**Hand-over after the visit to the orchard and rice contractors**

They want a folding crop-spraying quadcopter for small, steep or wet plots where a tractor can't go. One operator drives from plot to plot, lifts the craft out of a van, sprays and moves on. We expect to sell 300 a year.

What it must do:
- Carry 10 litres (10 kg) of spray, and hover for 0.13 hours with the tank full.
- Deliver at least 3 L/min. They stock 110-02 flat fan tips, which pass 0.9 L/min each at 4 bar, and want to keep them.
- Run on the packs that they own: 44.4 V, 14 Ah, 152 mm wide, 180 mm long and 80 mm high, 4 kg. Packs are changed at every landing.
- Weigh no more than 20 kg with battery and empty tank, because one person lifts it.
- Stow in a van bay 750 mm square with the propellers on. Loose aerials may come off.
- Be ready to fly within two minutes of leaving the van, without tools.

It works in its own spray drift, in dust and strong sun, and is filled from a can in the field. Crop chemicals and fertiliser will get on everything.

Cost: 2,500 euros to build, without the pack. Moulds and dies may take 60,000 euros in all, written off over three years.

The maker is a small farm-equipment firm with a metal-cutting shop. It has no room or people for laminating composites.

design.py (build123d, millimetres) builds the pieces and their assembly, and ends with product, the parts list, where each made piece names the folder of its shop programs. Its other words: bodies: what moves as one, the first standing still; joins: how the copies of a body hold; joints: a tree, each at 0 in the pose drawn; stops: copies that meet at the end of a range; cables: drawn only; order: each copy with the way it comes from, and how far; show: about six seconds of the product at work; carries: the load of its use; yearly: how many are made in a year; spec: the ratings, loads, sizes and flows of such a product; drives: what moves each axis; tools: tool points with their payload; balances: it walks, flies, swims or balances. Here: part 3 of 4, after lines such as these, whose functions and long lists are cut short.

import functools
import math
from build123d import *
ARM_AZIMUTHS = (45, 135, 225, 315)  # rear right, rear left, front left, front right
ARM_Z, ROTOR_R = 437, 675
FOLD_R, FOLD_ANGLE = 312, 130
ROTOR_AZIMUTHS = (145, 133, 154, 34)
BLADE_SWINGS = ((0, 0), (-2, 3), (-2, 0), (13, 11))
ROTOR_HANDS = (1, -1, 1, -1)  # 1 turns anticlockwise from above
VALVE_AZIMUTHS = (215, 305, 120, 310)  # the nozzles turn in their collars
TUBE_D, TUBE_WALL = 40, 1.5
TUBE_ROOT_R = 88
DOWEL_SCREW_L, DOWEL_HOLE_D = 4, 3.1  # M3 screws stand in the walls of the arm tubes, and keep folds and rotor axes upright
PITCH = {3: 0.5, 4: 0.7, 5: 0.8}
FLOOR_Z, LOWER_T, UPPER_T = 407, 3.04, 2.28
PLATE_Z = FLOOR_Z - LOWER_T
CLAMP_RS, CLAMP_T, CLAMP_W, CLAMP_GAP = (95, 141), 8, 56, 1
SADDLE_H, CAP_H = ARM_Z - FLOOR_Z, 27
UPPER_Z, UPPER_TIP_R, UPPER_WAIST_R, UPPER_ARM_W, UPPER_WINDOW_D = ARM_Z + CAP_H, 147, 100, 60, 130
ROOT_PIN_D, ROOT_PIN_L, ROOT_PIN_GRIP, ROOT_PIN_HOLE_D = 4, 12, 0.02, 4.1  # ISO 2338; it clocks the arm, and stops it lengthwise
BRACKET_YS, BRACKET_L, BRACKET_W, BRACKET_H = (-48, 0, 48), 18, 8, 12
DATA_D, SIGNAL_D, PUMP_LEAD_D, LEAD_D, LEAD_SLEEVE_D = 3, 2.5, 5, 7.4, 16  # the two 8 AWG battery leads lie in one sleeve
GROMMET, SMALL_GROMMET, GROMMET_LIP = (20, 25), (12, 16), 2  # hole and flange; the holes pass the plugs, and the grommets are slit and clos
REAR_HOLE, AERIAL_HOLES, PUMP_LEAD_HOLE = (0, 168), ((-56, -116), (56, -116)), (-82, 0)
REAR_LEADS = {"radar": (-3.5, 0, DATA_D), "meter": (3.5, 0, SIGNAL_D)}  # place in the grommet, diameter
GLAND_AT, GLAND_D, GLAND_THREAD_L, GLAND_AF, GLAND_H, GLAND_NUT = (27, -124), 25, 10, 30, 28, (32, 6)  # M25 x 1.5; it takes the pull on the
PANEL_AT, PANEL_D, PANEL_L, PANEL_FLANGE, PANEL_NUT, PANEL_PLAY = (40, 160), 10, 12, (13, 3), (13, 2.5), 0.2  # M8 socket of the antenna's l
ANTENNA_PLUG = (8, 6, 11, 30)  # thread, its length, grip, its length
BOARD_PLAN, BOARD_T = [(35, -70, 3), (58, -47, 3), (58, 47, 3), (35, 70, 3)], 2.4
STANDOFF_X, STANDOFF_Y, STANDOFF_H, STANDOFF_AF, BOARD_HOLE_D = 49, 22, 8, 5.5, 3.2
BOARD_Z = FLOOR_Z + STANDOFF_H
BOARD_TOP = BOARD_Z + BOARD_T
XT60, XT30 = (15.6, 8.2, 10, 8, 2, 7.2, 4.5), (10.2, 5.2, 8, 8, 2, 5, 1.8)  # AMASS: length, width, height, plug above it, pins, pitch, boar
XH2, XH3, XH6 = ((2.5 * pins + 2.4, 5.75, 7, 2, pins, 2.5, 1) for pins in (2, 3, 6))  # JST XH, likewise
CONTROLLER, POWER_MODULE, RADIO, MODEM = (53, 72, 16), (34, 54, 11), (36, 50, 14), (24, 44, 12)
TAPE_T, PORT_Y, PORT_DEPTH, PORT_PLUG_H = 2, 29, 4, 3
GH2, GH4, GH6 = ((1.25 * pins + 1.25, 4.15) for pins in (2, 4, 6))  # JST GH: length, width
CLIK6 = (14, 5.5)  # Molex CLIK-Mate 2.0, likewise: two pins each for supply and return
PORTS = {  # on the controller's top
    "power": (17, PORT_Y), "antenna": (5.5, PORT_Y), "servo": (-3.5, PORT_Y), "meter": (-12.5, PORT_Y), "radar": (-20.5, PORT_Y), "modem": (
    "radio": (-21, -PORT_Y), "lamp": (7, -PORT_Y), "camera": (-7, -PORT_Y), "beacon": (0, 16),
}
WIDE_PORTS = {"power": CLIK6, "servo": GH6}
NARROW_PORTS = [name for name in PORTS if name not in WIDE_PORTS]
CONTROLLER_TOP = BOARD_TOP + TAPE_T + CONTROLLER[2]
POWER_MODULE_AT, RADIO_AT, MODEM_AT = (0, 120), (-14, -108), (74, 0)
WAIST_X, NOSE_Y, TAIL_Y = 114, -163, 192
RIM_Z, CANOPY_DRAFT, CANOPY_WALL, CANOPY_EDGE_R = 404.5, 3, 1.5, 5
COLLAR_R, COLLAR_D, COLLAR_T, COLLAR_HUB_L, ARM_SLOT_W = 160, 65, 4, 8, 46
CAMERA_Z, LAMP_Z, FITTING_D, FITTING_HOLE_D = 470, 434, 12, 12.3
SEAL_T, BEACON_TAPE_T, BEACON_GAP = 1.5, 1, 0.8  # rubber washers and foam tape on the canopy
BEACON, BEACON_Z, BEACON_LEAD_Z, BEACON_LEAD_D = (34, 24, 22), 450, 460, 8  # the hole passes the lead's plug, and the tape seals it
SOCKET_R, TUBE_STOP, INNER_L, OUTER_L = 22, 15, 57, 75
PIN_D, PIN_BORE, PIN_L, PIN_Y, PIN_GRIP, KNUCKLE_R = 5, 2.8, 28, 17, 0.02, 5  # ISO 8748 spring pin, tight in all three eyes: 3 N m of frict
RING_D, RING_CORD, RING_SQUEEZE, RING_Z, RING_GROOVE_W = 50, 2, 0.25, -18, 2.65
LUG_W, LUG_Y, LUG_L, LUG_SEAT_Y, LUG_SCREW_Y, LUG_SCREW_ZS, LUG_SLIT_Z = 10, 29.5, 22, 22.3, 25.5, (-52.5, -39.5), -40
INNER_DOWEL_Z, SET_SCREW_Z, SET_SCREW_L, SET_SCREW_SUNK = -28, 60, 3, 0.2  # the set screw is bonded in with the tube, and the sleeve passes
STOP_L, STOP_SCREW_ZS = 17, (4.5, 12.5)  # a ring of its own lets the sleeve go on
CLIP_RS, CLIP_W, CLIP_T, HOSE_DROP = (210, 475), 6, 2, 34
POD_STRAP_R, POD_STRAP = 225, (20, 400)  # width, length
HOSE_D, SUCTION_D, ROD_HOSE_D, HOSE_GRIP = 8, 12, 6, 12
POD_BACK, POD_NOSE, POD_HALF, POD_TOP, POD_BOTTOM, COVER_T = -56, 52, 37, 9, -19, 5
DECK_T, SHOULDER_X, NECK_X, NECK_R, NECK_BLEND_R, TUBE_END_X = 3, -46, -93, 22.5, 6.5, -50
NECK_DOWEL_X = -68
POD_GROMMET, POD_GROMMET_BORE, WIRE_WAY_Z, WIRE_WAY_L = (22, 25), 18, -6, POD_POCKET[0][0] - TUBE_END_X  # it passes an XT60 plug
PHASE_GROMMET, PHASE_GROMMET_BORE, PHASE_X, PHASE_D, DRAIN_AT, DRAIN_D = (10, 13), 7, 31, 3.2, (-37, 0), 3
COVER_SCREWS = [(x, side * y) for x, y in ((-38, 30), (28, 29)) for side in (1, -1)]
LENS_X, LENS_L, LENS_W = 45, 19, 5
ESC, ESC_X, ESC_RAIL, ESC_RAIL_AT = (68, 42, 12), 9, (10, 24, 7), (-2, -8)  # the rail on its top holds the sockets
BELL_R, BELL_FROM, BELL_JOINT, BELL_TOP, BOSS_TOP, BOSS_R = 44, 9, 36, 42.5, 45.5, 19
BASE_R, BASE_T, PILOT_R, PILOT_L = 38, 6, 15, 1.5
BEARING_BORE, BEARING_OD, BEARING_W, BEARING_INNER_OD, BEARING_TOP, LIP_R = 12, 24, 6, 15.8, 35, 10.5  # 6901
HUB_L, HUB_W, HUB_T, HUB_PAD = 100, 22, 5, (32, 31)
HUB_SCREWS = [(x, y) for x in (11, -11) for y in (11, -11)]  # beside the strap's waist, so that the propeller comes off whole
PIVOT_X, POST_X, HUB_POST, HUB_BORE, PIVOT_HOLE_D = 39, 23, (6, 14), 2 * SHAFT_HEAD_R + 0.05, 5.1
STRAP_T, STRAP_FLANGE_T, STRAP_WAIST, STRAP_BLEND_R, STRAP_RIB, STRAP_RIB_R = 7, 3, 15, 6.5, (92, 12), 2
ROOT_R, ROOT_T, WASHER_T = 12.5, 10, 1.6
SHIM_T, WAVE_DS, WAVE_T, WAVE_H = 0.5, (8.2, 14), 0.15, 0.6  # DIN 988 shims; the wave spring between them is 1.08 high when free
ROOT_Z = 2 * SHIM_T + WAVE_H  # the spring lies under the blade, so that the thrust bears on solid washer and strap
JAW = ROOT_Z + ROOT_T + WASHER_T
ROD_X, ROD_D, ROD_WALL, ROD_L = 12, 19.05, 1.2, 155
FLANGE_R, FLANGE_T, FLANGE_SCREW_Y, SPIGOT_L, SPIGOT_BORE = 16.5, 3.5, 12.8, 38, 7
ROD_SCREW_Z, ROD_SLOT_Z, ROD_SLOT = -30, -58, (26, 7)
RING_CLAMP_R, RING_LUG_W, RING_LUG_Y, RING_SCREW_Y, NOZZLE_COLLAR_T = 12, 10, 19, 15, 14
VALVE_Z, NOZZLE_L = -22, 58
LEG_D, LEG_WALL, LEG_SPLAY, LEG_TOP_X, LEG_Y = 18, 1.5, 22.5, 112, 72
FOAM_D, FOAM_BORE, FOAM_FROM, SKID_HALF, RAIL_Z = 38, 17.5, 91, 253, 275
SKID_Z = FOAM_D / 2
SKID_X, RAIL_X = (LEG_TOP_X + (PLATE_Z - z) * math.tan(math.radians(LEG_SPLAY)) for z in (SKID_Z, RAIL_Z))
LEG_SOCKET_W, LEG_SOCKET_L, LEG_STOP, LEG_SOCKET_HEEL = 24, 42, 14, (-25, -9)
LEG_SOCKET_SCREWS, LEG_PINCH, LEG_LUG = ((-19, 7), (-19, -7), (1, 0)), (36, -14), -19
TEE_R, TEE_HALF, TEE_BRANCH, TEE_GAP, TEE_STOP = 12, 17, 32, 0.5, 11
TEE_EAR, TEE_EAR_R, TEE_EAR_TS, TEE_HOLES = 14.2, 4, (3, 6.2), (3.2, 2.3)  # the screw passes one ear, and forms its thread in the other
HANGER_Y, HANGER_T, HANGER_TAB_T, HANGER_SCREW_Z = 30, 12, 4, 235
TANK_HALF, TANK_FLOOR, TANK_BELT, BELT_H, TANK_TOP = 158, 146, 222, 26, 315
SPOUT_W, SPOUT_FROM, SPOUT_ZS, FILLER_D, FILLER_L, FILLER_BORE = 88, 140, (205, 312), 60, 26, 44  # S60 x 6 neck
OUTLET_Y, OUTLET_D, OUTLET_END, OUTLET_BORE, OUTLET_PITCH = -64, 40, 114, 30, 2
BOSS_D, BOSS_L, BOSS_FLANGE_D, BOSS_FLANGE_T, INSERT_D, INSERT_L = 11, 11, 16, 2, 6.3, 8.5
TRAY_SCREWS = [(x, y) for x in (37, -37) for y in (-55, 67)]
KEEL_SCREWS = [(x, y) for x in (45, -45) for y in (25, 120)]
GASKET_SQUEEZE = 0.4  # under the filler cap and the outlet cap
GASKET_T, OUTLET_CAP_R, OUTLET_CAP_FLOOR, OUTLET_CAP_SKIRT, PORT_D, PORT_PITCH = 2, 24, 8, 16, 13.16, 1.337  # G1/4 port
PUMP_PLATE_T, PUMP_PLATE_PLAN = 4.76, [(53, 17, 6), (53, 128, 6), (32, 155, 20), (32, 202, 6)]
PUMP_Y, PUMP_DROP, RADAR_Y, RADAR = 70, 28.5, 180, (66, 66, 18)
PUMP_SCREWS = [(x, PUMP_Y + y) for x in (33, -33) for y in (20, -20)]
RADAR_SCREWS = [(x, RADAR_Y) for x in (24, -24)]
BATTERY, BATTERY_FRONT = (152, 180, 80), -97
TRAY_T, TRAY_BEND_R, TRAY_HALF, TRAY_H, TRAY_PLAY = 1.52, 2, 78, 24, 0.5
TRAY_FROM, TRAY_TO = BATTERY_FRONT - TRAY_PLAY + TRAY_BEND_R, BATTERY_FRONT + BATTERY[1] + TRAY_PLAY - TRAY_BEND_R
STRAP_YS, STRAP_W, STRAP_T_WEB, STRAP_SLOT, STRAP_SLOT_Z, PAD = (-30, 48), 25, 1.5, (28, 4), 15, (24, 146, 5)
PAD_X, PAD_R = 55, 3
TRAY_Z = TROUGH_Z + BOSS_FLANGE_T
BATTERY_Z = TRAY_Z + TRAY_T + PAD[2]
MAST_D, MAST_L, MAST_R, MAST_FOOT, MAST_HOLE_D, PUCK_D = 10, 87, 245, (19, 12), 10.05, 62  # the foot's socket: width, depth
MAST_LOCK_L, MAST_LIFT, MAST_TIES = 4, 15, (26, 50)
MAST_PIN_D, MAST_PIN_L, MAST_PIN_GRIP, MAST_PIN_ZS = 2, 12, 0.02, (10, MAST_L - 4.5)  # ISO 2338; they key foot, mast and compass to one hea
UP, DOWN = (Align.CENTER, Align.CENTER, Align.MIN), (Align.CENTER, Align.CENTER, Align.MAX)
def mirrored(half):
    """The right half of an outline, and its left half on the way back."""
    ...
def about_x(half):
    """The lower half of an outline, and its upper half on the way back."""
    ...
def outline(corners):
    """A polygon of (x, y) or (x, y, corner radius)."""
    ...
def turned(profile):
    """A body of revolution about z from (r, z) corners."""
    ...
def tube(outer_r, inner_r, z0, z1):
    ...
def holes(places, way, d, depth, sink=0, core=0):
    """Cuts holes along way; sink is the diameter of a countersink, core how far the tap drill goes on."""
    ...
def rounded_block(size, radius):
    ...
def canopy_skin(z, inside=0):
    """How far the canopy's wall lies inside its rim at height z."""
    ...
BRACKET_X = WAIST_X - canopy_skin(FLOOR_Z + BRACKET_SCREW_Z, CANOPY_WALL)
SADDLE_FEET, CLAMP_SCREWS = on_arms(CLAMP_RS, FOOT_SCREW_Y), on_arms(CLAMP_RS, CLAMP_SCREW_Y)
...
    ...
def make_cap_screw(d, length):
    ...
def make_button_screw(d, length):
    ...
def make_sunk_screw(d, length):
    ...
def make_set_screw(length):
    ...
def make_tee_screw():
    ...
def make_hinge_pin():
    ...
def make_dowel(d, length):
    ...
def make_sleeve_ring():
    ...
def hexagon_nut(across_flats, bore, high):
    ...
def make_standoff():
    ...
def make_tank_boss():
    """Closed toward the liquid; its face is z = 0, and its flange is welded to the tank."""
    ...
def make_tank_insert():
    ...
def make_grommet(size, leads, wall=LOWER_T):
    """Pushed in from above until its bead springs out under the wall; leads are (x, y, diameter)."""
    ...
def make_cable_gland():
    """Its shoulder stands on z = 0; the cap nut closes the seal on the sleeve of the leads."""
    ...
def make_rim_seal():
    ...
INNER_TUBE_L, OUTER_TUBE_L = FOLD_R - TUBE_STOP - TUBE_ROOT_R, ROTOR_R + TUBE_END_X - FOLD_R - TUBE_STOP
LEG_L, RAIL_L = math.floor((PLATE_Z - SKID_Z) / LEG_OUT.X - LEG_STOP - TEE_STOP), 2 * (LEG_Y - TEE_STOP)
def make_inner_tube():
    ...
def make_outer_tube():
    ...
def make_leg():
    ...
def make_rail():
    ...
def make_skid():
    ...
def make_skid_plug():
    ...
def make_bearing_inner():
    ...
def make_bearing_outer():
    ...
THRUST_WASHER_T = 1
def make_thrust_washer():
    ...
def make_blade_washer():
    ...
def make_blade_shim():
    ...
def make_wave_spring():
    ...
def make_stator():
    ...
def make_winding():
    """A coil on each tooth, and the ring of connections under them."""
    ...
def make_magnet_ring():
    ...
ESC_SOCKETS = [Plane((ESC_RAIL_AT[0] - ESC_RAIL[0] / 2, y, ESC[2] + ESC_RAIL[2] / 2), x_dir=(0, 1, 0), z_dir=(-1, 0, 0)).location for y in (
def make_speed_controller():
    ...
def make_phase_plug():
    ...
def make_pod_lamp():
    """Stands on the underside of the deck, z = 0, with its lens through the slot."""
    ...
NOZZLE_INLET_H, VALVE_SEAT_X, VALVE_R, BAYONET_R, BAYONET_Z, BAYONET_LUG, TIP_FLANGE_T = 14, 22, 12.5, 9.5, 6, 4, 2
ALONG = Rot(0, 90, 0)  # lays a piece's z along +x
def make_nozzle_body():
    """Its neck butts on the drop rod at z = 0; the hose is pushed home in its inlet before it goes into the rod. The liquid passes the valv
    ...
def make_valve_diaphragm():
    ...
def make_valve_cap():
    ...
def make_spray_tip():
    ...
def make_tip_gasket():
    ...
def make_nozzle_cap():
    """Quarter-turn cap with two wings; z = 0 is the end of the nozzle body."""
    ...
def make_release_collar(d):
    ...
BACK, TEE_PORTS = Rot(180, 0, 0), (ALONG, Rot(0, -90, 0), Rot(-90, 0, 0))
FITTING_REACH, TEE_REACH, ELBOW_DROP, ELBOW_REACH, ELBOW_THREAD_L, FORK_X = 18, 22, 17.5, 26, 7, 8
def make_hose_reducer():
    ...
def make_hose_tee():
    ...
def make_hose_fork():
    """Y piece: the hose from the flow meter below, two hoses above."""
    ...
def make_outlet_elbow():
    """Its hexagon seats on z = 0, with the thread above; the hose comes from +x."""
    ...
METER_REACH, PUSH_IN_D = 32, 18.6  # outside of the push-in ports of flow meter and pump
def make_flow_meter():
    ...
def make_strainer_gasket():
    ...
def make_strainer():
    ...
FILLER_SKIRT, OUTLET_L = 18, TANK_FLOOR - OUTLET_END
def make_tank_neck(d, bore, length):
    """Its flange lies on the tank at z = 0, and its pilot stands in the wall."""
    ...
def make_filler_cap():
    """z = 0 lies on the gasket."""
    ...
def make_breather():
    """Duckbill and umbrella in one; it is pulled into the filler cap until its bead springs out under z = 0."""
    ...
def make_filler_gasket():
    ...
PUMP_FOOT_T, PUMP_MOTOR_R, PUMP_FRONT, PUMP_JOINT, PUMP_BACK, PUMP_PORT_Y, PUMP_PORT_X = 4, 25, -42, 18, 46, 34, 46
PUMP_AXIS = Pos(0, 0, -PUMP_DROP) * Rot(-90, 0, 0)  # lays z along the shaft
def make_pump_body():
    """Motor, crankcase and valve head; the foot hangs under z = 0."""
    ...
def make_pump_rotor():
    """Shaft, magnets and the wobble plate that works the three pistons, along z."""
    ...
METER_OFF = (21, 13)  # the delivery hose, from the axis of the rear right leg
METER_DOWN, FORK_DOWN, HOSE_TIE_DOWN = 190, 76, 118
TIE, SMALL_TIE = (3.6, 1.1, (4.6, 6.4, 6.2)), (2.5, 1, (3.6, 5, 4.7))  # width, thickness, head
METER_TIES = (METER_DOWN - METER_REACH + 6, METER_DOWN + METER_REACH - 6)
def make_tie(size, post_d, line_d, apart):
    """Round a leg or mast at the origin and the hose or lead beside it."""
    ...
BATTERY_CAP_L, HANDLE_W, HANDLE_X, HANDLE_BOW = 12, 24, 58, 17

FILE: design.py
BUCKLE_SLOT, BUCKLE_PITCH, BUCKLE_SLOTS = (2.5, 3, 9), 5.5, 3


def make_battery():
    """The front of its end cap lies on y = 0, its underside on z = 0."""
    w, length, h = BATTERY
    with BuildPart() as case:
        with BuildSketch(Plane.XZ):
            with Locations((0, h / 2)):
                RectangleRounded(w, h, 6)
        extrude(amount=-length)
        chamfer(case.edges().group_by(Axis.Y)[0], 3)
        with BuildSketch(Plane.XZ.offset(-BATTERY_CAP_L)):  # seam behind the end cap
            with Locations((0, h / 2)):
                Rectangle(w + 2, h + 2)
                RectangleRounded(w - 2, h - 2, 5, mode=Mode.SUBTRACT)
        extrude(amount=-1.5, mode=Mode.SUBTRACT)
        with Locations((0, 0, h / 2)):  # panel of the charge gauge
            Box(76, 3, h - 12, mode=Mode.SUBTRACT)
        with Locations(*[(s * HANDLE_X, 0, h / 2 - 4) for s in (1, -1)]):  # lugs of the handle
            Box(20, 10, h - 22)
        with Locations(*[(s * HANDLE_X, -5, h / 2 - 4 + up * (HANDLE_W / 2 + 8)) for s in (1, -1) for up in (1, -1)]):
            with GridLocations(BUCKLE_PITCH, 0, BUCKLE_SLOTS, 1):
                Box(*BUCKLE_SLOT, align=(Align.CENTER, Align.MIN, Align.CENTER), mode=Mode.SUBTRACT)
        add(Pos(0, 0, h / 2 - 4) * make_battery_handle(), mode=Mode.SUBTRACT)
    return case.part


def make_battery_handle():
    def bow(grown):
        return [(-HANDLE_X - 3 - grown, 0), (-HANDLE_X - 3 - grown, -9 - grown, 4 + grown), (0, -HANDLE_BOW - grown, 250 + grown), (HANDLE_X + 3 + grown, -9 - grown, 4 + grown), (HANDLE_X + 3 + grown, 0)]

    with BuildPart() as handle:
        with BuildSketch():
            add(outline(bow(2)))
            add(outline(bow(0)), mode=Mode.SUBTRACT)
            with Locations(*[(s * (HANDLE_X + 2), -0.5) for s in (1, -1)]):
                Rectangle(10, 3)
        extrude(amount=HANDLE_W / 2, both=True)
    return handle.part


def make_pod_strap():
    """Wound on an inner tube for flight; in the van it ties that arm to the drop rod of the pod folded beside it."""
    r, (wide, length) = TUBE_D / 2, POD_STRAP
    return tube(math.sqrt(r ** 2 + length * STRAP_T_WEB / math.pi), r, -wide / 2, wide / 2)


def make_battery_strap():
    """Over the battery and back through the slots of the tray, whose underside is z = 0."""
    t, side, top = STRAP_T_WEB, BATTERY[0] / 2, BATTERY_Z - TRAY_Z + BATTERY[2]
    slot, flange = STRAP_SLOT_Z + STRAP_SLOT[1] / 2, TRAY_HALF + TRAY_T
    with BuildPart() as strap:
        with BuildSketch(Plane.XZ):
            add(outline(mirrored([(flange + t, slot - t, 1), (flange + t, TRAY_H + t, 1), (side + 2 * t, TRAY_H + 4), (side + 2 * t, 2 * TRAY_H), (side + t, 2 * TRAY_H), (side + t, top + t, 6 + t)])))
            add(outline(mirrored([(side, 0), (side, top, 6)])), mode=Mode.SUBTRACT)
            for s in (1, -1):
                add(outline([(s * x, z) for x, z in ((side + t, slot), (flange, slot), (flange, TRAY_H), (side + t, TRAY_H))]), mode=Mode.SUBTRACT)
        extrude(amount=STRAP_W / 2, both=True)
    return strap.part


LEAD_PLUG_L, COUPLING_L, BAND_L, PLUG_CAP = 22, 30, 8, (22, 14, 30)


def make_lead_coupling():
    """The mated anti-spark connector along z; only the band in its middle is bare."""
    with BuildPart() as coupling:
        for size, reach in (((21, 14), BAND_L / 2), ((18, 11), COUPLING_L / 2)):
            with BuildSketch():
                SlotOverall(*size, rotation=90)
            extrude(amount=reach, both=True)
    return coupling.part


def make_lead_boot():
    with BuildPart() as boot:
        with BuildSketch(Plane.XY.offset(BAND_L / 2)):
            SlotOverall(21, 14, rotation=90)
        extrude(amount=LEAD_PLUG_L - BAND_L / 2)
        add(make_lead_coupling(), mode=Mode.SUBTRACT)
        with BuildSketch():
            SlotCenterToCenter(LEAD_D, LEAD_D, rotation=90)
        extrude(amount=LEAD_PLUG_L, mode=Mode.SUBTRACT)
    return boot.part


def make_plug_cap():
    return rounded_block(PLUG_CAP, 4)


SHROUD_T, PLUG_NOSE, PLUG_GRIP = 0.7, 5.5, 0.02


def keyed_outline(length, wide, inside=0):
    x, y = length / 2 - inside, wide / 2 - inside
    return outline(about_x([(-x, y), (x - y / 2, y), (x, y / 2)]))


def make_board_socket(size):
    """Keyed by its bevelled end, with its pins through the board."""
    length, wide, high, _, pins, pitch, hole = size
    with BuildPart() as socket:
        extrude(keyed_outline(length, wide), high, dir=(0, 0, 1))
        extrude(Pos(0, 0, high) * keyed_outline(length, wide, SHROUD_T), PLUG_NOSE, dir=(0, 0, -1), mode=Mode.SUBTRACT)
        with GridLocations(pitch, 0, pins, 1):
            Cylinder(hole / 2 - 0.15, BOARD_T + 1.5, align=DOWN)
    return socket.part


def make_board_plug(size):
    """Drawn in its socket."""
    length, wide, high, above = size[:4]
    with BuildPart() as plug:
        extrude(Pos(0, 0, high) * keyed_outline(length, wide), above, dir=(0, 0, 1))
        extrude(Pos(0, 0, high) * keyed_outline(length, wide, SHROUD_T - PLUG_GRIP), PLUG_NOSE, dir=(0, 0, -1))
    return plug.part


def make_box_unit(size):
    """A cased unit on its pad of foam tape."""
    with BuildPart() as unit:
        Box(size[0] - 6, size[1] - 6, TAPE_T, align=UP)
        add(Pos(0, 0, TAPE_T) * rounded_block(size, 3))
    return unit.part

def make_flight_controller():
    with BuildPart() as unit:
        add(make_box_unit(CONTROLLER))
        for name, (x, y) in PORTS.items():
            extrude(Pos(x, y, TAPE_T + CONTROLLER[2]) * keyed_outline(*WIDE_PORTS.get(name, GH4)), PORT_DEPTH, dir=(0, 0, -1), mode=Mode.SUBTRACT)
    return unit.part


def make_port_plug(size):
    with BuildPart() as plug:
        extrude(Pos(0, 0, -PORT_DEPTH) * keyed_outline(*size, -PLUG_GRIP), PORT_DEPTH + PORT_PLUG_H, dir=(0, 0, 1))
    return plug.part


def make_antenna_socket():
    """Its flange lies under the plate, z = 0."""
    (flange, thick), (bore, deep, *_) = PANEL_FLANGE, ANTENNA_PLUG
    return turned([(bore / 2, -thick), (flange / 2, -thick), (flange / 2, 0), (PANEL_D / 2, 0), (PANEL_D / 2, PANEL_L), (0, PANEL_L), (0, deep + 1 - thick), (bore / 2, deep + 1 - thick)])


def make_antenna_plug():
    d, deep, grip, length = ANTENNA_PLUG
    return turned([(0, -length), (DATA_D, -length), (grip / 2 - 0.5, -length * 0.6), (grip / 2 - 0.5, -8), (grip / 2, -8), (grip / 2, 0), (d / 2, 0), (d / 2, deep), (0, deep)])


def make_radar():
    with BuildPart() as radar:
        add(BACK * rounded_block(RADAR, 12))
        holes([(x, 0) for x, _ in RADAR_SCREWS], (0, 0, -1), 3, 8)
    return radar.part


CAMERA_L, LAMP_L, FITTING_NUT = 26, 24, (15, FITTING_D, 2.5)


def make_camera():
    return turned([(0, -CAMERA_L), (FITTING_D / 2, -CAMERA_L), (FITTING_D / 2, 0), (8, 0), (8, 4, 1), (5.5, 4), (4, 2.5), (0, 3)])


def make_lamp_bezel():
    return turned([(0, -LAMP_L), (FITTING_D / 2, -LAMP_L), (FITTING_D / 2, 0), (7, 0), (7, 1.3), (6.3, 2), (4.5, 2), (4.5, -1), (5.2, -1), (5.2, -2), (0, -2)])


def make_lamp_lens():
    return turned([(0, -2), (5.2, -2), (5.2, -1), (4.5, -1), (4.5, 3.5, 1.4), (0, 3.5)])


def make_fitting_nut():
    return hexagon_nut(*FITTING_NUT)


def make_seal(bore, d):
    return tube(d / 2, bore / 2 + 0.1, 0, SEAL_T)


def make_beacon_tape():
    with BuildPart() as tape:
        with BuildSketch(Plane.XZ.offset(-BEACON_GAP)):
            with Locations((0, BEACON[2] / 2)):
                RectangleRounded(BEACON[0] - 10, BEACON[2] - 4, 2)
            with Locations((0, BEACON_LEAD_Z - BEACON_Z)):
                Circle(BEACON_LEAD_D / 2, mode=Mode.SUBTRACT)
        extrude(amount=BEACON_TAPE_T)
    return tape.part


def make_beacon():
    return rounded_block(BEACON, 4)


PUCK_SEAT, POINTER, POINTER_R = 8, (4, 6, 13), 23


def make_antenna():
    """Satellite receiver and compass; the mast ends at z = 0."""
    r, mast = PUCK_D / 2, MAST_D / 2 + 0.03
    with BuildPart() as puck:
        add(turned([(0, 0), (mast, 0), (mast, -PUCK_SEAT), (6, -PUCK_SEAT), (7, -1), (r - 9, 0), (r, 4, 1.5), (r, 8, 1.5), (r - 8, 11), (r - 8.5, 10.3), (r - 9.5, 10.3), (r - 10, 12.5, 2), (0, 14)]))
        add(Rot(0, 0, -ARM_AZIMUTHS[0]) * Pos(0, POINTER_R, 1) * rounded_block(POINTER, 1.5))  # the heading mark, on the craft's length
        holes([(0, -r, MAST_PIN_ZS[1] - MAST_L)], (0, 1, 0), MAST_PIN_D, 2 * r)
    return puck.part


# ---------------------------------------------------------------- places
def facing(at, way):
    """The place of a screw whose head bears at that point and looks that way."""
    return Plane(Vector(at), z_dir=way).location


def each(frames, *places):
    return [frame * place for frame in frames for place in places]


def upward(points, z):
    return [Pos(x, y, z) for x, y in points]


def downward(points, z):
    return [Pos(x, y, z) * BACK for x, y in points]


def sideways(side, x, y, z):
    """A place on the right (1) or left (-1) whose x points outward and whose y points up."""
    return Plane((side * x, y, z), x_dir=(side, 0, 0), z_dir=(0, -side, 0)).location


UPRIGHT = Plane.YZ.location  # lays z along the arm, with y up
ARMS = [Pos(0, 0, ARM_Z) * Rot(0, 0, a) for a in ARM_AZIMUTHS]
CLAMPS = each(ARMS, *[Pos(r - CLAMP_T / 2, 0) * UPRIGHT for r in CLAMP_RS])
FOLDS = each(ARMS, Pos(FOLD_R, 0) * ALONG)
SLEEVE_STOPS = each(FOLDS, Pos(0, 0, OUTER_L))
PODS = each(ARMS, Pos(ROTOR_R, 0))
POD_LAMPS = each(PODS, Pos(LENS_X, 0, POD_TOP - DECK_T))
ESCS = each(PODS, Pos(ESC_X, 0, POD_BOTTOM))
MOTORS = each(PODS, Pos(0, 0, POD_TOP))
ROTORS = [Pos(motor.position) * Rot(0, 0, a) for motor, a in zip(MOTORS, ROTOR_AZIMUTHS)]
HUBS = each(ROTORS, Pos(0, 0, BOSS_TOP))
BLADE_PIVOTS = each(HUBS, *[Rot(0, 0, a) * Pos(PIVOT_X, 0, HUB_T) for a in (0, 180)])
BLADES = [pivot * Pos(0, 0, ROOT_Z + ROOT_T / 2) * Rot(0, 0, swing) for pivot, swing in zip(BLADE_PIVOTS, sum(BLADE_SWINGS, ()))]
BEARING_PLACES = [Pos(0, 0, z) for z in (BEARING_TOP - BEARING_W, -PILOT_L)]
RODS = each(PODS, Pos(ROD_X, 0, POD_UNDERSIDE - FLANGE_T))
NOZZLES = [Pos((rod * Pos(0, 0, -ROD_L)).position) * Rot(0, 0, a) for rod, a in zip(RODS, VALVE_AZIMUTHS)]
NOZZLE_COLLARS = each(NOZZLES, Pos(0, 0, -NOZZLE_COLLAR_T / 2))
VALVES = each(NOZZLES, Pos(VALVE_SEAT_X, 0, VALVE_Z) * ALONG)
TIPS = each(NOZZLES, Pos(0, 0, -NOZZLE_L))
REDUCER = Pos(607, 0, -51) * Rot(0, -77, 0)
REDUCERS = each(ARMS, REDUCER)
LEG_SOCKETS = [sideways(side, LEG_TOP_X, y, PLATE_Z) for side, y in LEGS]
LEG_AXES = [Plane((side * LEG_TOP_X, y, PLATE_Z), x_dir=(side * LEG_OUT.X, 0, LEG_OUT.Y), z_dir=(-side * LEG_DOWN.X, 0, -LEG_DOWN.Y)).location for side, y in LEGS]
RAIL_TEES = [Plane((side * RAIL_X, y, RAIL_Z), x_dir=Plane(leg).z_dir, z_dir=Plane(leg).z_dir.cross(Vector(0, -y, 0))).location for (side, y), leg in zip(LEGS, LEG_AXES)]
SKID_TEES = [Plane((side * SKID_X, y, SKID_Z), x_dir=(0, 1, 0), z_dir=Vector(0, 1, 0).cross(Plane(leg).z_dir)).location for (side, y), leg in zip(LEGS, LEG_AXES)]
TEE_HALVES = each(RAIL_TEES + SKID_TEES, Pos(), Rot(0, 180, 0))
SKID_ENDS = [facing((side * SKID_X, math.copysign(SKID_HALF, y), SKID_Z), (0, y, 0)) for side, y in LEGS]
HANGER_PLACES = [sideways(side, RAIL_X, y, RAIL_Z) * Pos(0, 0, -HANGER_T / 2) for side, y in HANGERS]
BOSS_PLACES = [facing(at, way) * Pos(0, 0, -BOSS_FLANGE_T) for at, way in BOSSES]
FILLER = FILLER_SEAT * Pos(0, 0, FILLER_L - GASKET_SQUEEZE)
OUTLET = Pos(0, OUTLET_Y, OUTLET_END - GASKET_T + GASKET_SQUEEZE)
ELBOW = OUTLET * Pos(0, 0, -OUTLET_CAP_FLOOR) * Rot(0, 0, 180)
PUMP_PLATE_Z = TANK_FLOOR - BOSS_FLANGE_T - PUMP_PLATE_T
PUMP = Pos(0, PUMP_Y, PUMP_PLATE_Z)
DELIVERY = LEG_AXES[1] * Pos(METER_OFF)
METER, FORK = DELIVERY * Pos(0, 0, -METER_DOWN), DELIVERY * Pos(0, 0, -FORK_DOWN) * Rot(0, 0, 90)
TIES = LEG_AXES[1] * Rot(0, 0, math.degrees(math.atan2(*METER_OFF[::-1])))
HOSE_TEE_Y, HOSE_TEE_Z = 95, 390
PUMP_PORTS = [PUMP * facing((side * PUMP_PORT_X, PUMP_PORT_Y, -PUMP_DROP), (side, 0, 0)) for side in (1, -1)]
HOSE_TEES = [Pos(0, -HOSE_TEE_Y, HOSE_TEE_Z), Pos(0, HOSE_TEE_Y, HOSE_TEE_Z) * Rot(0, 0, 180)]
PACK = Pos(0, BATTERY_FRONT, BATTERY_Z)
LEAD_PLUG = Plane((-137, -177, 287), z_dir=(0.8, -0.45, -0.4), x_dir=(0.45, 0.8, 0)).location
PLUG_CAP_PLACE = Pos(-148, -178, 236)
MAST_RING = ARMS[0] * Pos(MAST_R - STOP_L / 2, 0) * ALONG
MAST_SEAT = ARMS[0] * Pos(MAST_R, 0, SOCKET_R)
PUCK = MAST_SEAT * Pos(0, 0, MAST_L)
MAST_PINS = [MAST_SEAT * facing((0, y, z), (0, -1, 0)) for y, z in zip((MAST_D / 2 - 0.2, MAST_PIN_L / 2), MAST_PIN_ZS)]
PANEL = Pos(*PANEL_AT, PLATE_Z)
BEACON_SEAT = Pos(0, TAIL_Y - canopy_skin(BEACON_Z), BEACON_Z) * Rot(CANOPY_DRAFT, 0, 0)
BEACON_PLACE = BEACON_SEAT * Pos(0, BEACON[1] / 2 + BEACON_GAP, 0)
CANOPY_SEATS, ON_SEAL = [facing(at, (at[0], 0, 0)) for at in CANOPY_SCREWS], Pos(0, 0, SEAL_T)
FITTINGS = [on_canopy_face(z) for z in (CAMERA_Z, LAMP_Z)]
ON_BOARD = Pos(0, 0, BOARD_TOP)
SOCKETS = {name: each([ON_BOARD], *places) for name, (_, places) in CONNECTORS.items()}


def copies(places, piece):
    return [place * piece for place in places]


if __name__ == "__main__":
    assembly = Compound(children=[
        Pos(0, 0, PLATE_Z) * make_lower_plate(),  # Lower plate-1
        Pos(0, 0, PLATE_Z) * make_rim_seal(),  # Rim seal-1
        Pos(0, 0, UPPER_Z) * make_upper_plate(),  # Upper plate-1
        *copies(CLAMPS, make_root_saddle()),  # Root saddle
        *copies(CLAMPS, make_root_cap()),  # Root cap
        *copies(each(ARMS, Pos(CLAMP_RS[0], 0, -SADDLE_H)), make_dowel(ROOT_PIN_D, ROOT_PIN_L)),  # Root pin
        *copies(downward(SADDLE_FEET + BRACKET_FEET, PLATE_Z), make_button_screw(3, 8)),  # Floor screw
        *copies(upward(CLAMP_SCREWS, UPPER_Z + UPPER_T), make_cap_screw(3, 35)),  # Root screw
        *copies([Pos(side * BRACKET_X, y, FLOOR_Z) * Rot(0, 0, 90 - 90 * side) for side in (1, -1) for y in BRACKET_YS], make_canopy_bracket()),  # Canopy bracket
        make_canopy(),  # Canopy-1
        *copies(CANOPY_SEATS, make_seal(3, 7)),  # Canopy washer
        *copies(each(CANOPY_SEATS, ON_SEAL), make_button_screw(3, 8)),  # Canopy screw
        *copies(FITTINGS, make_seal(FITTING_D, 16)),  # Fitting seal
        FITTINGS[0] * ON_SEAL * make_camera(),  # Camera-1
        FITTINGS[1] * ON_SEAL * make_lamp_bezel(),  # Lamp bezel-1
        FITTINGS[1] * ON_SEAL * make_lamp_lens(),  # Lamp lens-1
        *copies(each(FITTINGS, Pos(0, 0, -CANOPY_WALL - FITTING_NUT[2])), make_fitting_nut()),  # Fitting nut
        BEACON_SEAT * make_beacon_tape(),  # Beacon tape-1
        BEACON_PLACE * make_beacon(),  # Beacon-1
        Pos(*REAR_HOLE, PLATE_Z) * make_grommet(GROMMET, REAR_LEADS.values()),  # Grommet-1
        *copies(upward(AERIAL_HOLES, PLATE_Z), make_grommet(SMALL_GROMMET, [(0, 0, DATA_D)])),  # Small grommet
        Pos(*PUMP_LEAD_HOLE, PLATE_Z) * make_grommet(SMALL_GROMMET, [(0, 0, PUMP_LEAD_D)]),  # Pump grommet-1
        Pos(*GLAND_AT, FLOOR_Z) * make_cable_gland(),  # Cable gland-1
        Pos(*GLAND_AT, PLATE_Z) * BACK * hexagon_nut(GLAND_NUT[0], GLAND_D, GLAND_NUT[1]),  # Gland nut-1
        PANEL * make_antenna_socket(),  # Antenna socket-1
        PANEL * Pos(0, 0, LOWER_T) * hexagon_nut(PANEL_NUT[0], PANEL_D, PANEL_NUT[1]),  # Socket nut-1
        PANEL * Pos(0, 0, -PANEL_FLANGE[1]) * make_antenna_plug(),  # Antenna plug-1
        *copies(upward(STANDOFFS, FLOOR_Z), make_standoff()),  # Standoff
        *copies(downward(STANDOFFS, PLATE_Z) + upward(STANDOFFS, BOARD_TOP), make_button_screw(3, 6)),  # Standoff screw
        Pos(0, 0, BOARD_Z) * make_power_board(),  # Power board-1
        *copies(SOCKETS["Motor"], make_board_socket(XT60)),  # Motor socket
        *copies(SOCKETS["Motor"], make_board_plug(XT60)),  # Motor plug
        *copies(SOCKETS["Signal"], make_board_socket(XH2)),  # Signal socket
        *copies(SOCKETS["Signal"], make_board_plug(XH2)),  # Signal plug
        *copies(SOCKETS["Module"], make_board_socket(XT30)),  # Module socket
        *copies(SOCKETS["Module"], make_board_plug(XT30)),  # Module plug
        *copies(SOCKETS["Pump"], make_board_socket(XH3)),  # Pump socket
        *copies(SOCKETS["Pump"], make_board_plug(XH3)),  # Pump plug
        *copies(SOCKETS["Servo"], make_board_socket(XH6)),  # Servo socket
        *copies(SOCKETS["Servo"], make_board_plug(XH6)),  # Servo plug
        ON_BOARD * make_flight_controller(),  # Flight controller-1
        *copies(upward([PORTS[name] for name in NARROW_PORTS], CONTROLLER_TOP), make_port_plug(GH4)),  # Port plug
        Pos(*PORTS["servo"], CONTROLLER_TOP) * make_port_plug(GH6),  # Throttle plug-1
        Pos(*PORTS["power"], CONTROLLER_TOP) * make_port_plug(CLIK6),  # Supply plug-1
        Pos(*POWER_MODULE_AT, FLOOR_Z) * make_box_unit(POWER_MODULE),  # Power module-1
        Pos(*RADIO_AT, FLOOR_Z) * make_box_unit(RADIO),  # Radio-1
        Pos(*MODEM_AT, FLOOR_Z) * make_box_unit(MODEM),  # Modem-1

        *copies(each(ARMS, Pos(TUBE_ROOT_R, 0) * ALONG), make_inner_tube()),  # Inner tube
        *copies(each(ARMS, Pos(COLLAR_R, 0) * ALONG), make_root_collar()),  # Root collar
        *copies(each(ARMS, Pos(POD_STRAP_R, 0) * ALONG), make_pod_strap()),  # Pod strap
        *copies(each(ARMS, *[Pos(r, 0) * UPRIGHT for r in CLIP_RS]), make_hose_clip()),  # Hose clip
        *copies(FOLDS, make_inner_hinge()),  # Inner hinge
        *copies(each(FOLDS, *[facing(at, (-1, 0, 0)) for at in lug_screws(LUG_SCREW_ZS)]), make_cap_screw(3, 10)),  # Hinge screw
        *copies(each(FOLDS, facing((-SOCKET_R, 0, INNER_DOWEL_Z), (-1, 0, 0))), make_button_screw(3, DOWEL_SCREW_L)),  # Hinge dowel screw
        *copies(FOLDS, make_outer_hinge()),  # Outer hinge
        *copies(each(FOLDS, Pos(-PIN_L / 2, PIN_Y) * ALONG), make_hinge_pin()),  # Hinge pin
        *copies(each(FOLDS, facing((SET_SCREW_SUNK - SOCKET_R, 0, SET_SCREW_Z), (-1, 0, 0))), make_set_screw(SET_SCREW_L)),  # Set screw
        *copies(each(FOLDS, Pos(0, 0, RING_Z)), make_sleeve_ring()),  # Sleeve ring
        *copies(FOLDS, make_lock_sleeve()),  # Lock sleeve
        *copies(SLEEVE_STOPS, make_sleeve_stop()),  # Sleeve stop
        *copies(each(SLEEVE_STOPS, *[facing(at, (-1, 0, 0)) for at in lug_screws(STOP_SCREW_ZS)]), make_cap_screw(3, 10)),  # Stop screw
        *copies(each(FOLDS, Pos(0, 0, TUBE_STOP)), make_outer_tube()),  # Outer tube

        *copies(PODS, make_motor_pod()),  # Motor pod
        *copies(each(PODS, facing((TUBE_END_X + WIRE_WAY_L, 0, WIRE_WAY_Z), (-1, 0, 0))), make_grommet(POD_GROMMET, [(0, 0, POD_GROMMET_BORE)], WIRE_WAY_L)),  # Pod grommet
        *copies(each(PODS, Pos(PHASE_X, 0, POD_TOP - DECK_T)), make_grommet(PHASE_GROMMET, [(0, 0, PHASE_GROMMET_BORE)], DECK_T)),  # Phase grommet
        *copies(each(PODS, Pos(NECK_DOWEL_X, 0, NECK_R)), make_button_screw(3, DOWEL_SCREW_L)),  # Neck dowel screw
        *copies(each(PODS, *[facing(at, (0, 1, 0)) for at in NECK_SCREWS]), make_cap_screw(3, 10)),  # Neck screw
        *copies([at for at in POD_LAMPS if at.position.X > 0], make_pod_lamp()),  # Red pod lamp
        *copies([at for at in POD_LAMPS if at.position.X < 0], make_pod_lamp()),  # Green pod lamp
        *copies(each(PODS, Pos(0, 0, POD_UNDERSIDE)), make_pod_cover()),  # Pod cover
        *copies(each(PODS, *downward(COVER_SCREWS, POD_UNDERSIDE)), make_sunk_screw(3, 10)),  # Cover screw
        *copies(ESCS, make_speed_controller()),  # Speed controller
        *copies(each(ESCS, *ESC_SOCKETS[:-1]), make_phase_plug()),  # Phase plug
        *copies(each(ESCS, ESC_SOCKETS[-1]), make_port_plug(GH2)),  # Lamp plug
        *copies(each(PODS, *downward(MOTOR_SCREWS, POD_TOP - DECK_T)), make_cap_screw(4, 8)),  # Motor screw
        *copies(MOTORS, make_motor_base()),  # Motor base
        *copies(MOTORS, make_stator()),  # Stator
        *copies(MOTORS, make_winding()),  # Winding
        *copies(each(MOTORS, *BEARING_PLACES), make_bearing_outer()),  # Bearing outer ring
        *copies(each(MOTORS, *BEARING_PLACES), make_bearing_inner()),  # Bearing inner ring
        *copies(each(MOTORS, Pos(0, 0, BEARING_W - PILOT_L)), make_bearing_spacer()),  # Bearing spacer
        *copies(each(ROTORS, Pos(0, 0, BEARING_W - PILOT_L)), make_shaft_spacer()),  # Shaft spacer
        *copies(ROTORS, make_bell_cap()),  # Bell cap
        *copies(ROTORS, make_magnet_ring()),  # Magnet ring
        *copies(ROTORS, make_motor_shaft()),  # Motor shaft
        *copies(each(ROTORS, Pos(0, 0, BEARING_TOP)), make_bell_spacer()),  # Bell spacer
        *copies(each(ROTORS, Pos(0, 0, -PILOT_L) * BACK), make_thrust_washer()),  # Thrust washer
        *copies(each(ROTORS, Pos(0, 0, -PILOT_L - THRUST_WASHER_T) * BACK), make_button_screw(5, 8)),  # Thrust screw

        *copies(HUBS, make_propeller_hub()),  # Propeller hub
        *copies(each(HUBS, *upward(HUB_SCREWS, HUB_T)), make_cap_screw(3, 12)),  # Hub screw
        *copies(each(HUBS, Pos(0, 0, HUB_T + JAW)), make_propeller_strap()),  # Propeller strap
        *copies(each(HUBS, *upward(POSTS, HUB_T + JAW + STRAP_T)), make_cap_screw(3, 12)),  # Strap screw
        *copies(BLADE_PIVOTS, make_pivot_bush()),  # Pivot bush
        *copies(each(BLADE_PIVOTS, Pos(), Pos(0, 0, ROOT_Z - SHIM_T)), make_blade_shim()),  # Blade shim
        *copies(each(BLADE_PIVOTS, Pos(0, 0, SHIM_T)), make_wave_spring()),  # Wave spring
        *copies(each(BLADE_PIVOTS, Pos(0, 0, JAW - WASHER_T)), make_blade_washer()),  # Blade washer
        *copies(each(BLADE_PIVOTS, Pos(0, 0, -HUB_T) * BACK), make_sunk_screw(5, 25)),  # Pivot bolt
        *copies(each(BLADES, Pos(0, 0, -ROOT_T / 2)), make_blade_sleeve()),  # Blade sleeve
        *copies([at for k, at in enumerate(BLADES) if ROTOR_HANDS[k // 2] > 0], make_left_blade()),  # Left blade
        *copies([at for k, at in enumerate(BLADES) if ROTOR_HANDS[k // 2] < 0], make_right_blade()),  # Right blade

        *copies(each(RODS, Pos(0, 0, FLANGE_T)), make_rod_mount()),  # Rod mount
        *copies(each(PODS, *downward(FLANGE_SCREWS, POD_UNDERSIDE - FLANGE_T)), make_button_screw(3, 8)),  # Flange screw
        *copies(RODS, make_drop_rod()),  # Drop rod
        *copies(each(RODS, Pos(ROD_D / 2, 0, ROD_SCREW_Z) * ALONG), make_button_screw(3, 6)),  # Rod screw
        *copies(NOZZLE_COLLARS, make_nozzle_collar()),  # Nozzle collar
        *copies(each(NOZZLE_COLLARS, Pos(RING_LUG_W / 2, RING_SCREW_Y, NOZZLE_COLLAR_T / 2) * ALONG), make_cap_screw(3, 10)),  # Collar screw
        *copies(NOZZLES, make_nozzle_body()),  # Nozzle body
        *copies(each(NOZZLES, Pos(0, 0, NOZZLE_INLET_H)), make_release_collar(ROD_HOSE_D)),  # Nozzle inlet collar
        *copies(VALVES, make_valve_diaphragm()),  # Valve diaphragm
        *copies(VALVES, make_valve_cap()),  # Valve cap
        *copies(TIPS, make_tip_gasket()),  # Tip gasket
        *copies(each(TIPS, Pos(0, 0, -GASKET_T)), make_spray_tip()),  # Spray tip
        *copies(each(TIPS, Rot(0, 0, 90)), make_nozzle_cap()),  # Nozzle cap
        *copies(REDUCERS, make_hose_reducer()),  # Hose reducer
        *copies(each(REDUCERS, Pos(0, 0, FITTING_REACH)), make_release_collar(HOSE_D)),  # Reducer inlet collar
        *copies(each(REDUCERS, BACK * Pos(0, 0, FITTING_REACH)), make_release_collar(ROD_HOSE_D)),  # Reducer outlet collar

        *copies(LEG_SOCKETS, make_leg_socket()),  # Leg socket
        *copies(upward(LEG_FEET, FLOOR_Z), make_button_screw(3, 8)),  # Socket screw
        *copies(each(LEG_SOCKETS, Pos(*on_leg(*LEG_PINCH), LEG_SOCKET_W / 2)), make_cap_screw(4, 20)),  # Leg screw
        *copies(each(LEG_AXES, Pos(0, 0, -LEG_STOP - LEG_L)), make_leg()),  # Leg
        *copies([sideways(side, RAIL_X, side * RAIL_L / 2, RAIL_Z) for side in (1, -1)], make_rail()),  # Rail
        *copies([sideways(side, SKID_X, side * SKID_HALF, SKID_Z) for side in (1, -1)], make_skid()),  # Skid
        *copies(TEE_HALVES, make_tee_half()),  # Tee half
        *copies(each(TEE_HALVES, Pos(TEE_EAR, TEE_EAR, TEE_GAP / 2 + TEE_EAR_TS[0])), make_tee_screw()),  # Tee screw
        *copies(each(SKID_ENDS, BACK), make_skid_foam()),  # Skid foam
        *copies(SKID_ENDS, make_skid_plug()),  # Skid plug
        *copies(HANGER_PLACES, make_tank_hanger()),  # Tank hanger
        *copies(each(HANGER_PLACES, Pos(RING_LUG_W / 2, RING_SCREW_Y, HANGER_T / 2) * ALONG), make_cap_screw(3, 10)),  # Hanger screw
        *copies(each(HANGER_PLACES, Pos(HANGER_FACE + HANGER_TAB_T, HANGER_DROP, HANGER_T / 2) * ALONG) + downward(KEEL_SCREWS, PUMP_PLATE_Z), make_button_screw(4, 10)),  # Tank screw

        make_tank(),  # Tank-1
        *copies(BOSS_PLACES, make_tank_boss()),  # Tank boss
        *copies(BOSS_PLACES, make_tank_insert()),  # Tank insert

        FILLER_SEAT * make_tank_neck(FILLER_D, FILLER_BORE, FILLER_L),  # Filler neck-1
        Pos(OUTLET_SEAT) * BACK * make_tank_neck(OUTLET_D, OUTLET_BORE, OUTLET_L),  # Outlet neck-1
        FILLER * make_filler_gasket(),  # Filler gasket-1
        FILLER * Pos(0, 0, GASKET_T) * make_filler_cap(),  # Filler cap-1
        FILLER * Pos(0, 0, GASKET_T) * make_breather(),  # Breather-1
        OUTLET * make_strainer_gasket(),  # Strainer gasket-1
        OUTLET * make_strainer(),  # Strainer-1
        OUTLET * make_outlet_cap(),  # Outlet cap-1
        ELBOW * make_outlet_elbow(),  # Outlet elbow-1
        ELBOW * Pos(ELBOW_REACH, 0, -ELBOW_DROP) * ALONG * make_release_collar(SUCTION_D),  # Elbow collar-1
        Pos(0, 0, PUMP_PLATE_Z) * make_pump_plate(),  # Pump plate-1
        PUMP * make_pump_body(),  # Pump body-1
        PUMP * PUMP_AXIS * make_pump_rotor(),  # Pump rotor-1
        *copies(PUMP_PORTS, make_release_collar(SUCTION_D)),  # Pump collar
        *copies(downward(PUMP_SCREWS, PUMP_PLATE_Z - PUMP_FOOT_T) + upward(TRAY_SCREWS, TRAY_Z + TRAY_T), make_button_screw(4, 8)),  # Plate screw
        Pos(0, RADAR_Y, PUMP_PLATE_Z) * make_radar(),  # Radar-1
        *copies(upward(RADAR_SCREWS, PUMP_PLATE_Z + PUMP_PLATE_T), make_button_screw(3, 10)),  # Radar screw
        METER * make_flow_meter(),  # Flow meter-1
        *copies(each([METER, METER * BACK], Pos(0, 0, METER_REACH)), make_release_collar(SUCTION_D)),  # Meter collar
        FORK * make_hose_fork(),  # Hose fork-1
        FORK * BACK * Pos(0, 0, FITTING_REACH + 2) * make_release_collar(SUCTION_D),  # Fork inlet collar-1
        *copies([FORK * Pos(s * FORK_X, 0, FITTING_REACH + 2) for s in (1, -1)], make_release_collar(HOSE_D)),  # Fork outlet collar
        *copies(HOSE_TEES, make_hose_tee()),  # Hose tee
        *copies(each(each(HOSE_TEES, *TEE_PORTS), Pos(0, 0, TEE_REACH)), make_release_collar(HOSE_D)),  # Tee collar
        TIES * Pos(0, 0, -HOSE_TIE_DOWN) * make_tie(TIE, LEG_D, SUCTION_D, math.hypot(*METER_OFF)),  # Hose tie-1
        *copies([TIES * Pos(0, 0, -down) for down in METER_TIES], make_tie(TIE, LEG_D, PUSH_IN_D, math.hypot(*METER_OFF))),  # Meter tie

        Pos(0, 0, TRAY_Z) * make_battery_tray(),  # Battery tray-1
        *copies([Pos(s * PAD_X, (TRAY_FROM + TRAY_TO) / 2, TRAY_Z + TRAY_T) for s in (1, -1)], make_battery_pad()),  # Battery pad
        PACK * make_battery(),  # Battery-1
        PACK * Pos(0, 0, BATTERY[2] / 2 - 4) * make_battery_handle(),  # Battery handle-1
        *copies([Pos(0, y, TRAY_Z) for y in STRAP_YS], make_battery_strap()),  # Battery strap
        LEAD_PLUG * make_lead_coupling(),  # Lead coupling-1
        *copies([LEAD_PLUG, LEAD_PLUG * BACK], make_lead_boot()),  # Lead boot
        PLUG_CAP_PLACE * make_plug_cap(),  # Plug cap-1
        MAST_RING * make_mast_foot(),  # Mast foot-1
        *copies(each([MAST_RING], *[facing(at, (-1, 0, 0)) for at in lug_screws(STOP_SCREW_ZS)]), make_cap_screw(3, 10)),  # Mast screw
        MAST_SEAT * facing((0, MAST_D / 2 + MAST_LOCK_L, MAST_FOOT[1] / 2), (0, 1, 0)) * make_set_screw(MAST_LOCK_L),  # Mast lock screw-1
        MAST_SEAT * make_mast(),  # Mast-1
        *copies(MAST_PINS, make_dowel(MAST_PIN_D, MAST_PIN_L)),  # Mast pin
        *copies([PUCK * Pos(0, 0, -down) * Rot(0, 0, 180) for down in MAST_TIES], make_tie(SMALL_TIE, MAST_D, DATA_D, (MAST_D + DATA_D) / 2)),  # Mast tie
        PUCK * make_antenna(),  # Antenna-1
    ])


# ---------------------------------------------------------------- product: pieces
BLACK, CARBON, STEEL, NYLON = "#17181b anodised aluminium", "#202226 plastic", "blackened steel", "#1c1d20 plastic"
PAINT, WHITE, NATURAL, BLUE, RUBBER, HOSE = "#17181b paint", "#f3f2f4 plastic", "#ecebe6 plastic", "#2f7fe0 plastic", "black rubber", "clear"
ALLOY, STRONG_ALLOY, SHEET = "aluminium 6061-T6", "aluminium 7075-T6", "aluminium 5052-H32"


def made(name, material, finish, **more):
    return {name: {"folder": name.lower().replace(" ", "_"), "material": material, "finish": finish, **more}}


def bought(name, sold_as, finish=None, material=None, grams=None, **more):
    known = {"finish": finish, "material": material, "grams": grams}
    return {name: {"bought": sold_as, **{key: value for key, value in known.items() if value}, **more}}


def thread(male, d, pitch, z0, z1, x=0, y=0):
    return {"male": male, "d": d, "pitch": pitch, "from": [x, y, z0], "to": [x, y, z1]}


def carbon_tube(name, d, wall, length):
    """The tubes come cut to length, with their cross holes."""
    grams = round(math.pi * (d - wall) * wall * length * 0.00155)
    return bought(name, f"carbon fibre tube {d} x {d - 2 * wall:g}, {length} long", CARBON, "carbon fibre", grams)


NOZZLE = "flat fan nozzle 110-02 with push-in holder for hose 6, diaphragm anti-drip valve and quarter-turn cap, 0.9 L/min at 4 bar"
MOTOR_KIT = "frameless outrunner motor 81 x 20, 36 teeth, 40 magnets, 100 rpm/V, 50 V 80 A"
PUMP_UNIT = "brushless motor 50 V 60 W with driver and diaphragm pump head, 4 L/min at 4 bar, with bypass valve 5 bar and push-in ports 12"
METER_UNIT, TEE_UNIT = "turbine flow meter 0.3 to 6 L/min, 5 V 0.1 W, with push-in ports 12", "push-in tee 8"
GLAND_UNIT, PANEL_UNIT = "cable gland M25 x 1.5 for 13 to 18 mm, with lock nut, IP68", "M8 panel socket, 4 poles, keyed, with nut, IP67"
PACK_UNIT = "lithium polymer battery 12S 44.4 V 14 Ah 15C, 30C for 10 s, with protection board, fuse and thermistor"
COUPLING, LAMP, STRAINER = "anti-spark connector pair 200 A, 300 A peak", "panel LED lamp 12 mm, green, 5 V 0.1 W", "strainer 50 mesh with gasket"
CAP_UNIT = "vented cap S60 x 6 with gasket and two-way breather, air in 4 L/min at 5 mbar, out from 20 mbar"
REDUCING, FORK_UNIT = "push-in reducer 8 to 6", "push-in Y piece 12 to 8"
ELBOW_UNIT, BOSS_UNIT = "push-in elbow G1/4 to 12, swivelling, sealed under its hexagon", "spin-weld boss, closed, with a moulded-in brass insert M4"
PIECES = [
    *(made(name, STRONG_ALLOY, BLACK) for name in ("Lower plate", "Upper plate", "Mast")),
    *(made(name, STRONG_ALLOY, BLACK) for name in ("Propeller hub", "Propeller strap")),
    *(made(name, ALLOY, BLACK) for name in (
        "Root saddle", "Root cap", "Canopy bracket", "Motor pod", "Pod cover", "Motor base", "Bell cap", "Rod mount",
        "Drop rod", "Nozzle collar", "Leg socket", "Tank hanger", "Mast foot", "Sleeve stop")),
    *(made(name, ALLOY, BLACK) for name in ("Inner hinge", "Outer hinge")),  # hard anodised all over, which insulates them from the carbon tubes
    made("Lock sleeve", "aluminium 6063-T6", BLACK),
    made("Bearing spacer", ALLOY, "aluminium"),
    *(made(name, "stainless steel 303", "stainless steel") for name in ("Motor shaft", "Shaft spacer", "Bell spacer", "Blade sleeve")),
    made("Pivot bush", "phosphor bronze", "bronze"),
    *(made(name, "PA6-GF30", "#33353c plastic") for name in ("Left blade", "Right blade")),
    made("Tee half", "PA6-GF30", NYLON),
    made("Root collar", "TPU", NYLON),
    made("Hose clip", "TPU", NYLON),
    made("Skid foam", "foam", "#3b3a3f foam"),
    made("Battery pad", "foam", "black foam"),
    made("Canopy", "ASA", WHITE),
    made("Tank", "HDPE", NATURAL),
    made("Outlet cap", "acetal (POM)", NYLON, threads=[
        thread(False, OUTLET_D, OUTLET_PITCH, OUTLET_CAP_RELIEF, OUTLET_CAP_SKIRT), thread(False, PORT_D, PORT_PITCH, -OUTLET_CAP_FLOOR, 0)]),
    made("Battery tray", SHEET, "aluminium"),
    made("Pump plate", SHEET, BLACK),
    made("Power board", "FR4", "black plastic"),

    *(bought(name, size, STEEL) for name, size in {
        "Floor screw": "ISO7380 M3x8", "Root screw": "ISO4762 M3x35", "Canopy screw": "ISO7380 M3x8", "Standoff screw": "ISO7380 M3x6",
        "Hinge screw": "ISO4762 M3x10", "Neck screw": "ISO4762 M3x10", "Cover screw": "ISO10642 M3x10", "Motor screw": "ISO4762 M4x8",
        "Thrust screw": "ISO7380 M5x8", "Pivot bolt": "ISO10642 M5x25", "Flange screw": "ISO7380 M3x8",
        "Stop screw": "ISO4762 M3x10", "Collar screw": "ISO4762 M3x10", "Socket screw": "ISO7380 M3x8", "Leg screw": "ISO4762 M4x20",
        "Tee screw": "TAPPING 2.9x9.5", "Hanger screw": "ISO4762 M3x10", "Mast screw": "ISO4762 M3x10"}.items()),
    *(bought(name, size, "stainless steel") for name, size in {
        "Hub screw": "ISO4762 M3x12", "Strap screw": "ISO4762 M3x12", "Set screw": "ISO4026 M3x3", "Mast lock screw": "ISO4026 M3x4",
        "Hinge dowel screw": "ISO7380 M3x4", "Neck dowel screw": "ISO7380 M3x4", "Root pin": "ISO2338 4x12", "Mast pin": "ISO2338 2x12",
        "Rod screw": "ISO7380 M3x6", "Tank screw": "ISO7380 M4x10", "Plate screw": "ISO7380 M4x8", "Radar screw": "ISO7380 M3x10"}.items()),
    bought("Hinge pin", f"coiled spring pin {PIN_D} x {PIN_L}, heavy duty, ISO 8748", "stainless steel", "stainless steel 420", 2.6),
    bought("Sleeve ring", "ORING 50x2", RUBBER),  # ring, thread and cone run in silicone grease: the ring then drags about 1 N m
    bought("Bearing outer ring", "BEARING 6901"),
    bought("Bearing inner ring", "BEARING 6901"),
    bought("Blade washer", "NYLON M8", NYLON),
    bought("Blade shim", "shim ring 8 x 14 x 0.5, steel, DIN 988", "steel", "steel strip, cold rolled", 0.407),
    bought("Wave spring", "wave spring washer 8 x 14 x 0.15, for 8 mm shaft, 25 N", "bright steel", "spring steel", 0.119, flexible=True),
    bought("Thrust washer", "large or penny washer ISO7093 M5, 15 x 1, zinc steel", "zinc steel", "steel"),
    bought("Standoff", "brass standoff M3 x 8, tapped through", "brass", "brass", threads=[thread(False, 3, PITCH[3], 0, STANDOFF_H)]),
    bought("Tank boss", BOSS_UNIT, NATURAL, "HDPE"),
    bought("Tank insert", BOSS_UNIT, "brass", "brass C360", threads=[thread(False, 4, PITCH[4], 0, INSERT_L)]),
    *(bought(name, sold_as, RUBBER, "rubber EPDM") for name, sold_as in {
        "Grommet": "slit sealing grommet, hole 20, for leads of 3 and 2.5, wall 3", "Small grommet": "slit sealing grommet, hole 12, for a lead of 3, wall 3",
        "Pump grommet": "slit sealing grommet, hole 12, for a lead of 5, wall 3", "Phase grommet": "slit grommet, hole 10, bore 7, wall 3",
        "Pod grommet": "push-in grommet, hole 22, bore 18, wall 7"}.items()),
    bought("Cable gland", GLAND_UNIT, NYLON, "PA6", threads=[thread(True, GLAND_D, 1.5, 0, -GLAND_THREAD_L)]),
    bought("Gland nut", GLAND_UNIT, NYLON, "PA6", threads=[thread(False, GLAND_D, 1.5, 0, GLAND_NUT[1])]),
    bought("Rim seal", "self-adhesive closed-cell EPDM foam strip 3 x 2", "black foam", "foam"),
    bought("Canopy washer", "rubber washer 3.2 x 7", RUBBER, "rubber EPDM"),  # 2 thick, drawn squeezed by a quarter
    bought("Fitting seal", "rubber washer 12.2 x 16", RUBBER, "rubber EPDM"),  # likewise
    bought("Beacon tape", "double-sided foam tape pad, 1 mm", "black foam", "foam"),
    bought("Skid plug", "tube plug 18 x 1.5", NYLON, "LDPE"),
    *(bought(name, "cable tie 3.6 x 140, nylon, 180 N", NYLON, "PA6", flexible=True) for name in ("Hose tie", "Meter tie")),
    bought("Mast tie", "cable tie 2.5 x 100, nylon, 80 N", NYLON, "PA6", flexible=True),
    bought("Battery strap", "hook and loop strap 25 x 400", "black fabric", "fabric", 12, flexible=True),
    bought("Pod strap", "hook and loop strap 20 x 400", "black fabric", "fabric", 10, flexible=True),
    carbon_tube("Inner tube", TUBE_D, TUBE_WALL, INNER_TUBE_L),
    carbon_tube("Outer tube", TUBE_D, TUBE_WALL, OUTER_TUBE_L),
    carbon_tube("Leg", LEG_D, LEG_WALL, LEG_L),
    carbon_tube("Rail", LEG_D, LEG_WALL, RAIL_L),
    carbon_tube("Skid", LEG_D, LEG_WALL, 2 * SKID_HALF),

    bought("Stator", MOTOR_KIT, "#3c4a44 paint", "electrical steel M270-35A", 250),
    bought("Winding", MOTOR_KIT, "copper", "copper", 120),
    bought("Magnet ring", MOTOR_KIT, PAINT, "steel", 115),
    bought("Speed controller", "potted brushless speed controller 12S 80 A, with current limit, bullet sockets and lamp output", NYLON, "aluminium", 75),
    bought("Phase plug", "bullet plug 4 mm, 70 A, sleeved", RUBBER, "brass", 1.2),
    bought("Red pod lamp", "LED position lamp, red, 5 V 1 W", "#e0283c plastic", "PC", 3),
    bought("Green pod lamp", "LED position lamp, green, 5 V 1 W", "#14261f plastic", "PC", 3),
    bought("Flight controller", "flight controller with gyroscopes and barometer, 5 V 3 W, on foam tape", "#b3262a paint", "aluminium", 85),
    *(bought(name, f"JST GH {pins}-pin latching plug, 1 A a pin", "white plastic", "PA6", 0.2) for name, pins in (("Lamp plug", 2), ("Port plug", 4), ("Throttle plug", 6))),
    bought("Supply plug", "Molex CLIK-Mate 2.0 6-pin latching plug, 3 A a pin", "white plastic", "PA6", 0.5),
    bought("Antenna socket", PANEL_UNIT, "nickel", "brass C360", 6, threads=[
        thread(True, PANEL_D, 0.75, 0, PANEL_L), thread(False, ANTENNA_PLUG[0], 1, -PANEL_FLANGE[1], ANTENNA_PLUG[1] + 1 - PANEL_FLANGE[1])]),
    bought("Socket nut", PANEL_UNIT, "nickel", "brass C360", threads=[thread(False, PANEL_D, 0.75, 0, PANEL_NUT[1])]),
    bought("Antenna plug", "M8 cable plug, 4 poles, keyed, 3 A, IP67", NYLON, "PA6", 5, threads=[thread(True, ANTENNA_PLUG[0], 1, 0, ANTENNA_PLUG[1])]),
    bought("Power module", "power module 12S to 5 V 3 A with fuse and voltage sensor, on foam tape", "#b3262a paint", "aluminium", 45),
    bought("Radio", "control and data radio 2.4 GHz, 5 V 1 W, on foam tape", NYLON, "ABS", 30),
    bought("Modem", "mobile network modem 5 V 2 W, on foam tape", NYLON, "ABS", 25),
    bought("Antenna", "satellite receiver with compass, 5 V 0.5 W", WHITE, "ASA", 38),
    bought("Beacon", "status LED module 5 V 1 W", NYLON, "PC", 14),
    bought("Radar", "terrain radar 24 GHz, 5 V 1.5 W", NYLON, "PC", 85, threads=[thread(False, 3, PITCH[3], 0, -8, x) for x, _ in RADAR_SCREWS]),
    bought("Camera", "panel camera 12 mm, 5 V 0.8 W", "#0e0e10 plastic", "aluminium", 9, threads=[thread(True, FITTING_D, 1, 0, -12)]),
    bought("Lamp bezel", LAMP, NYLON, "aluminium", 5, threads=[thread(True, FITTING_D, 1, 0, -12)]),
    bought("Lamp lens", LAMP, "#12a97a plastic", "PC", 1),
    bought("Fitting nut", "panel nut M12 x 1", "steel", "brass C360", threads=[thread(False, FITTING_D, 1, 0, FITTING_NUT[2])]),
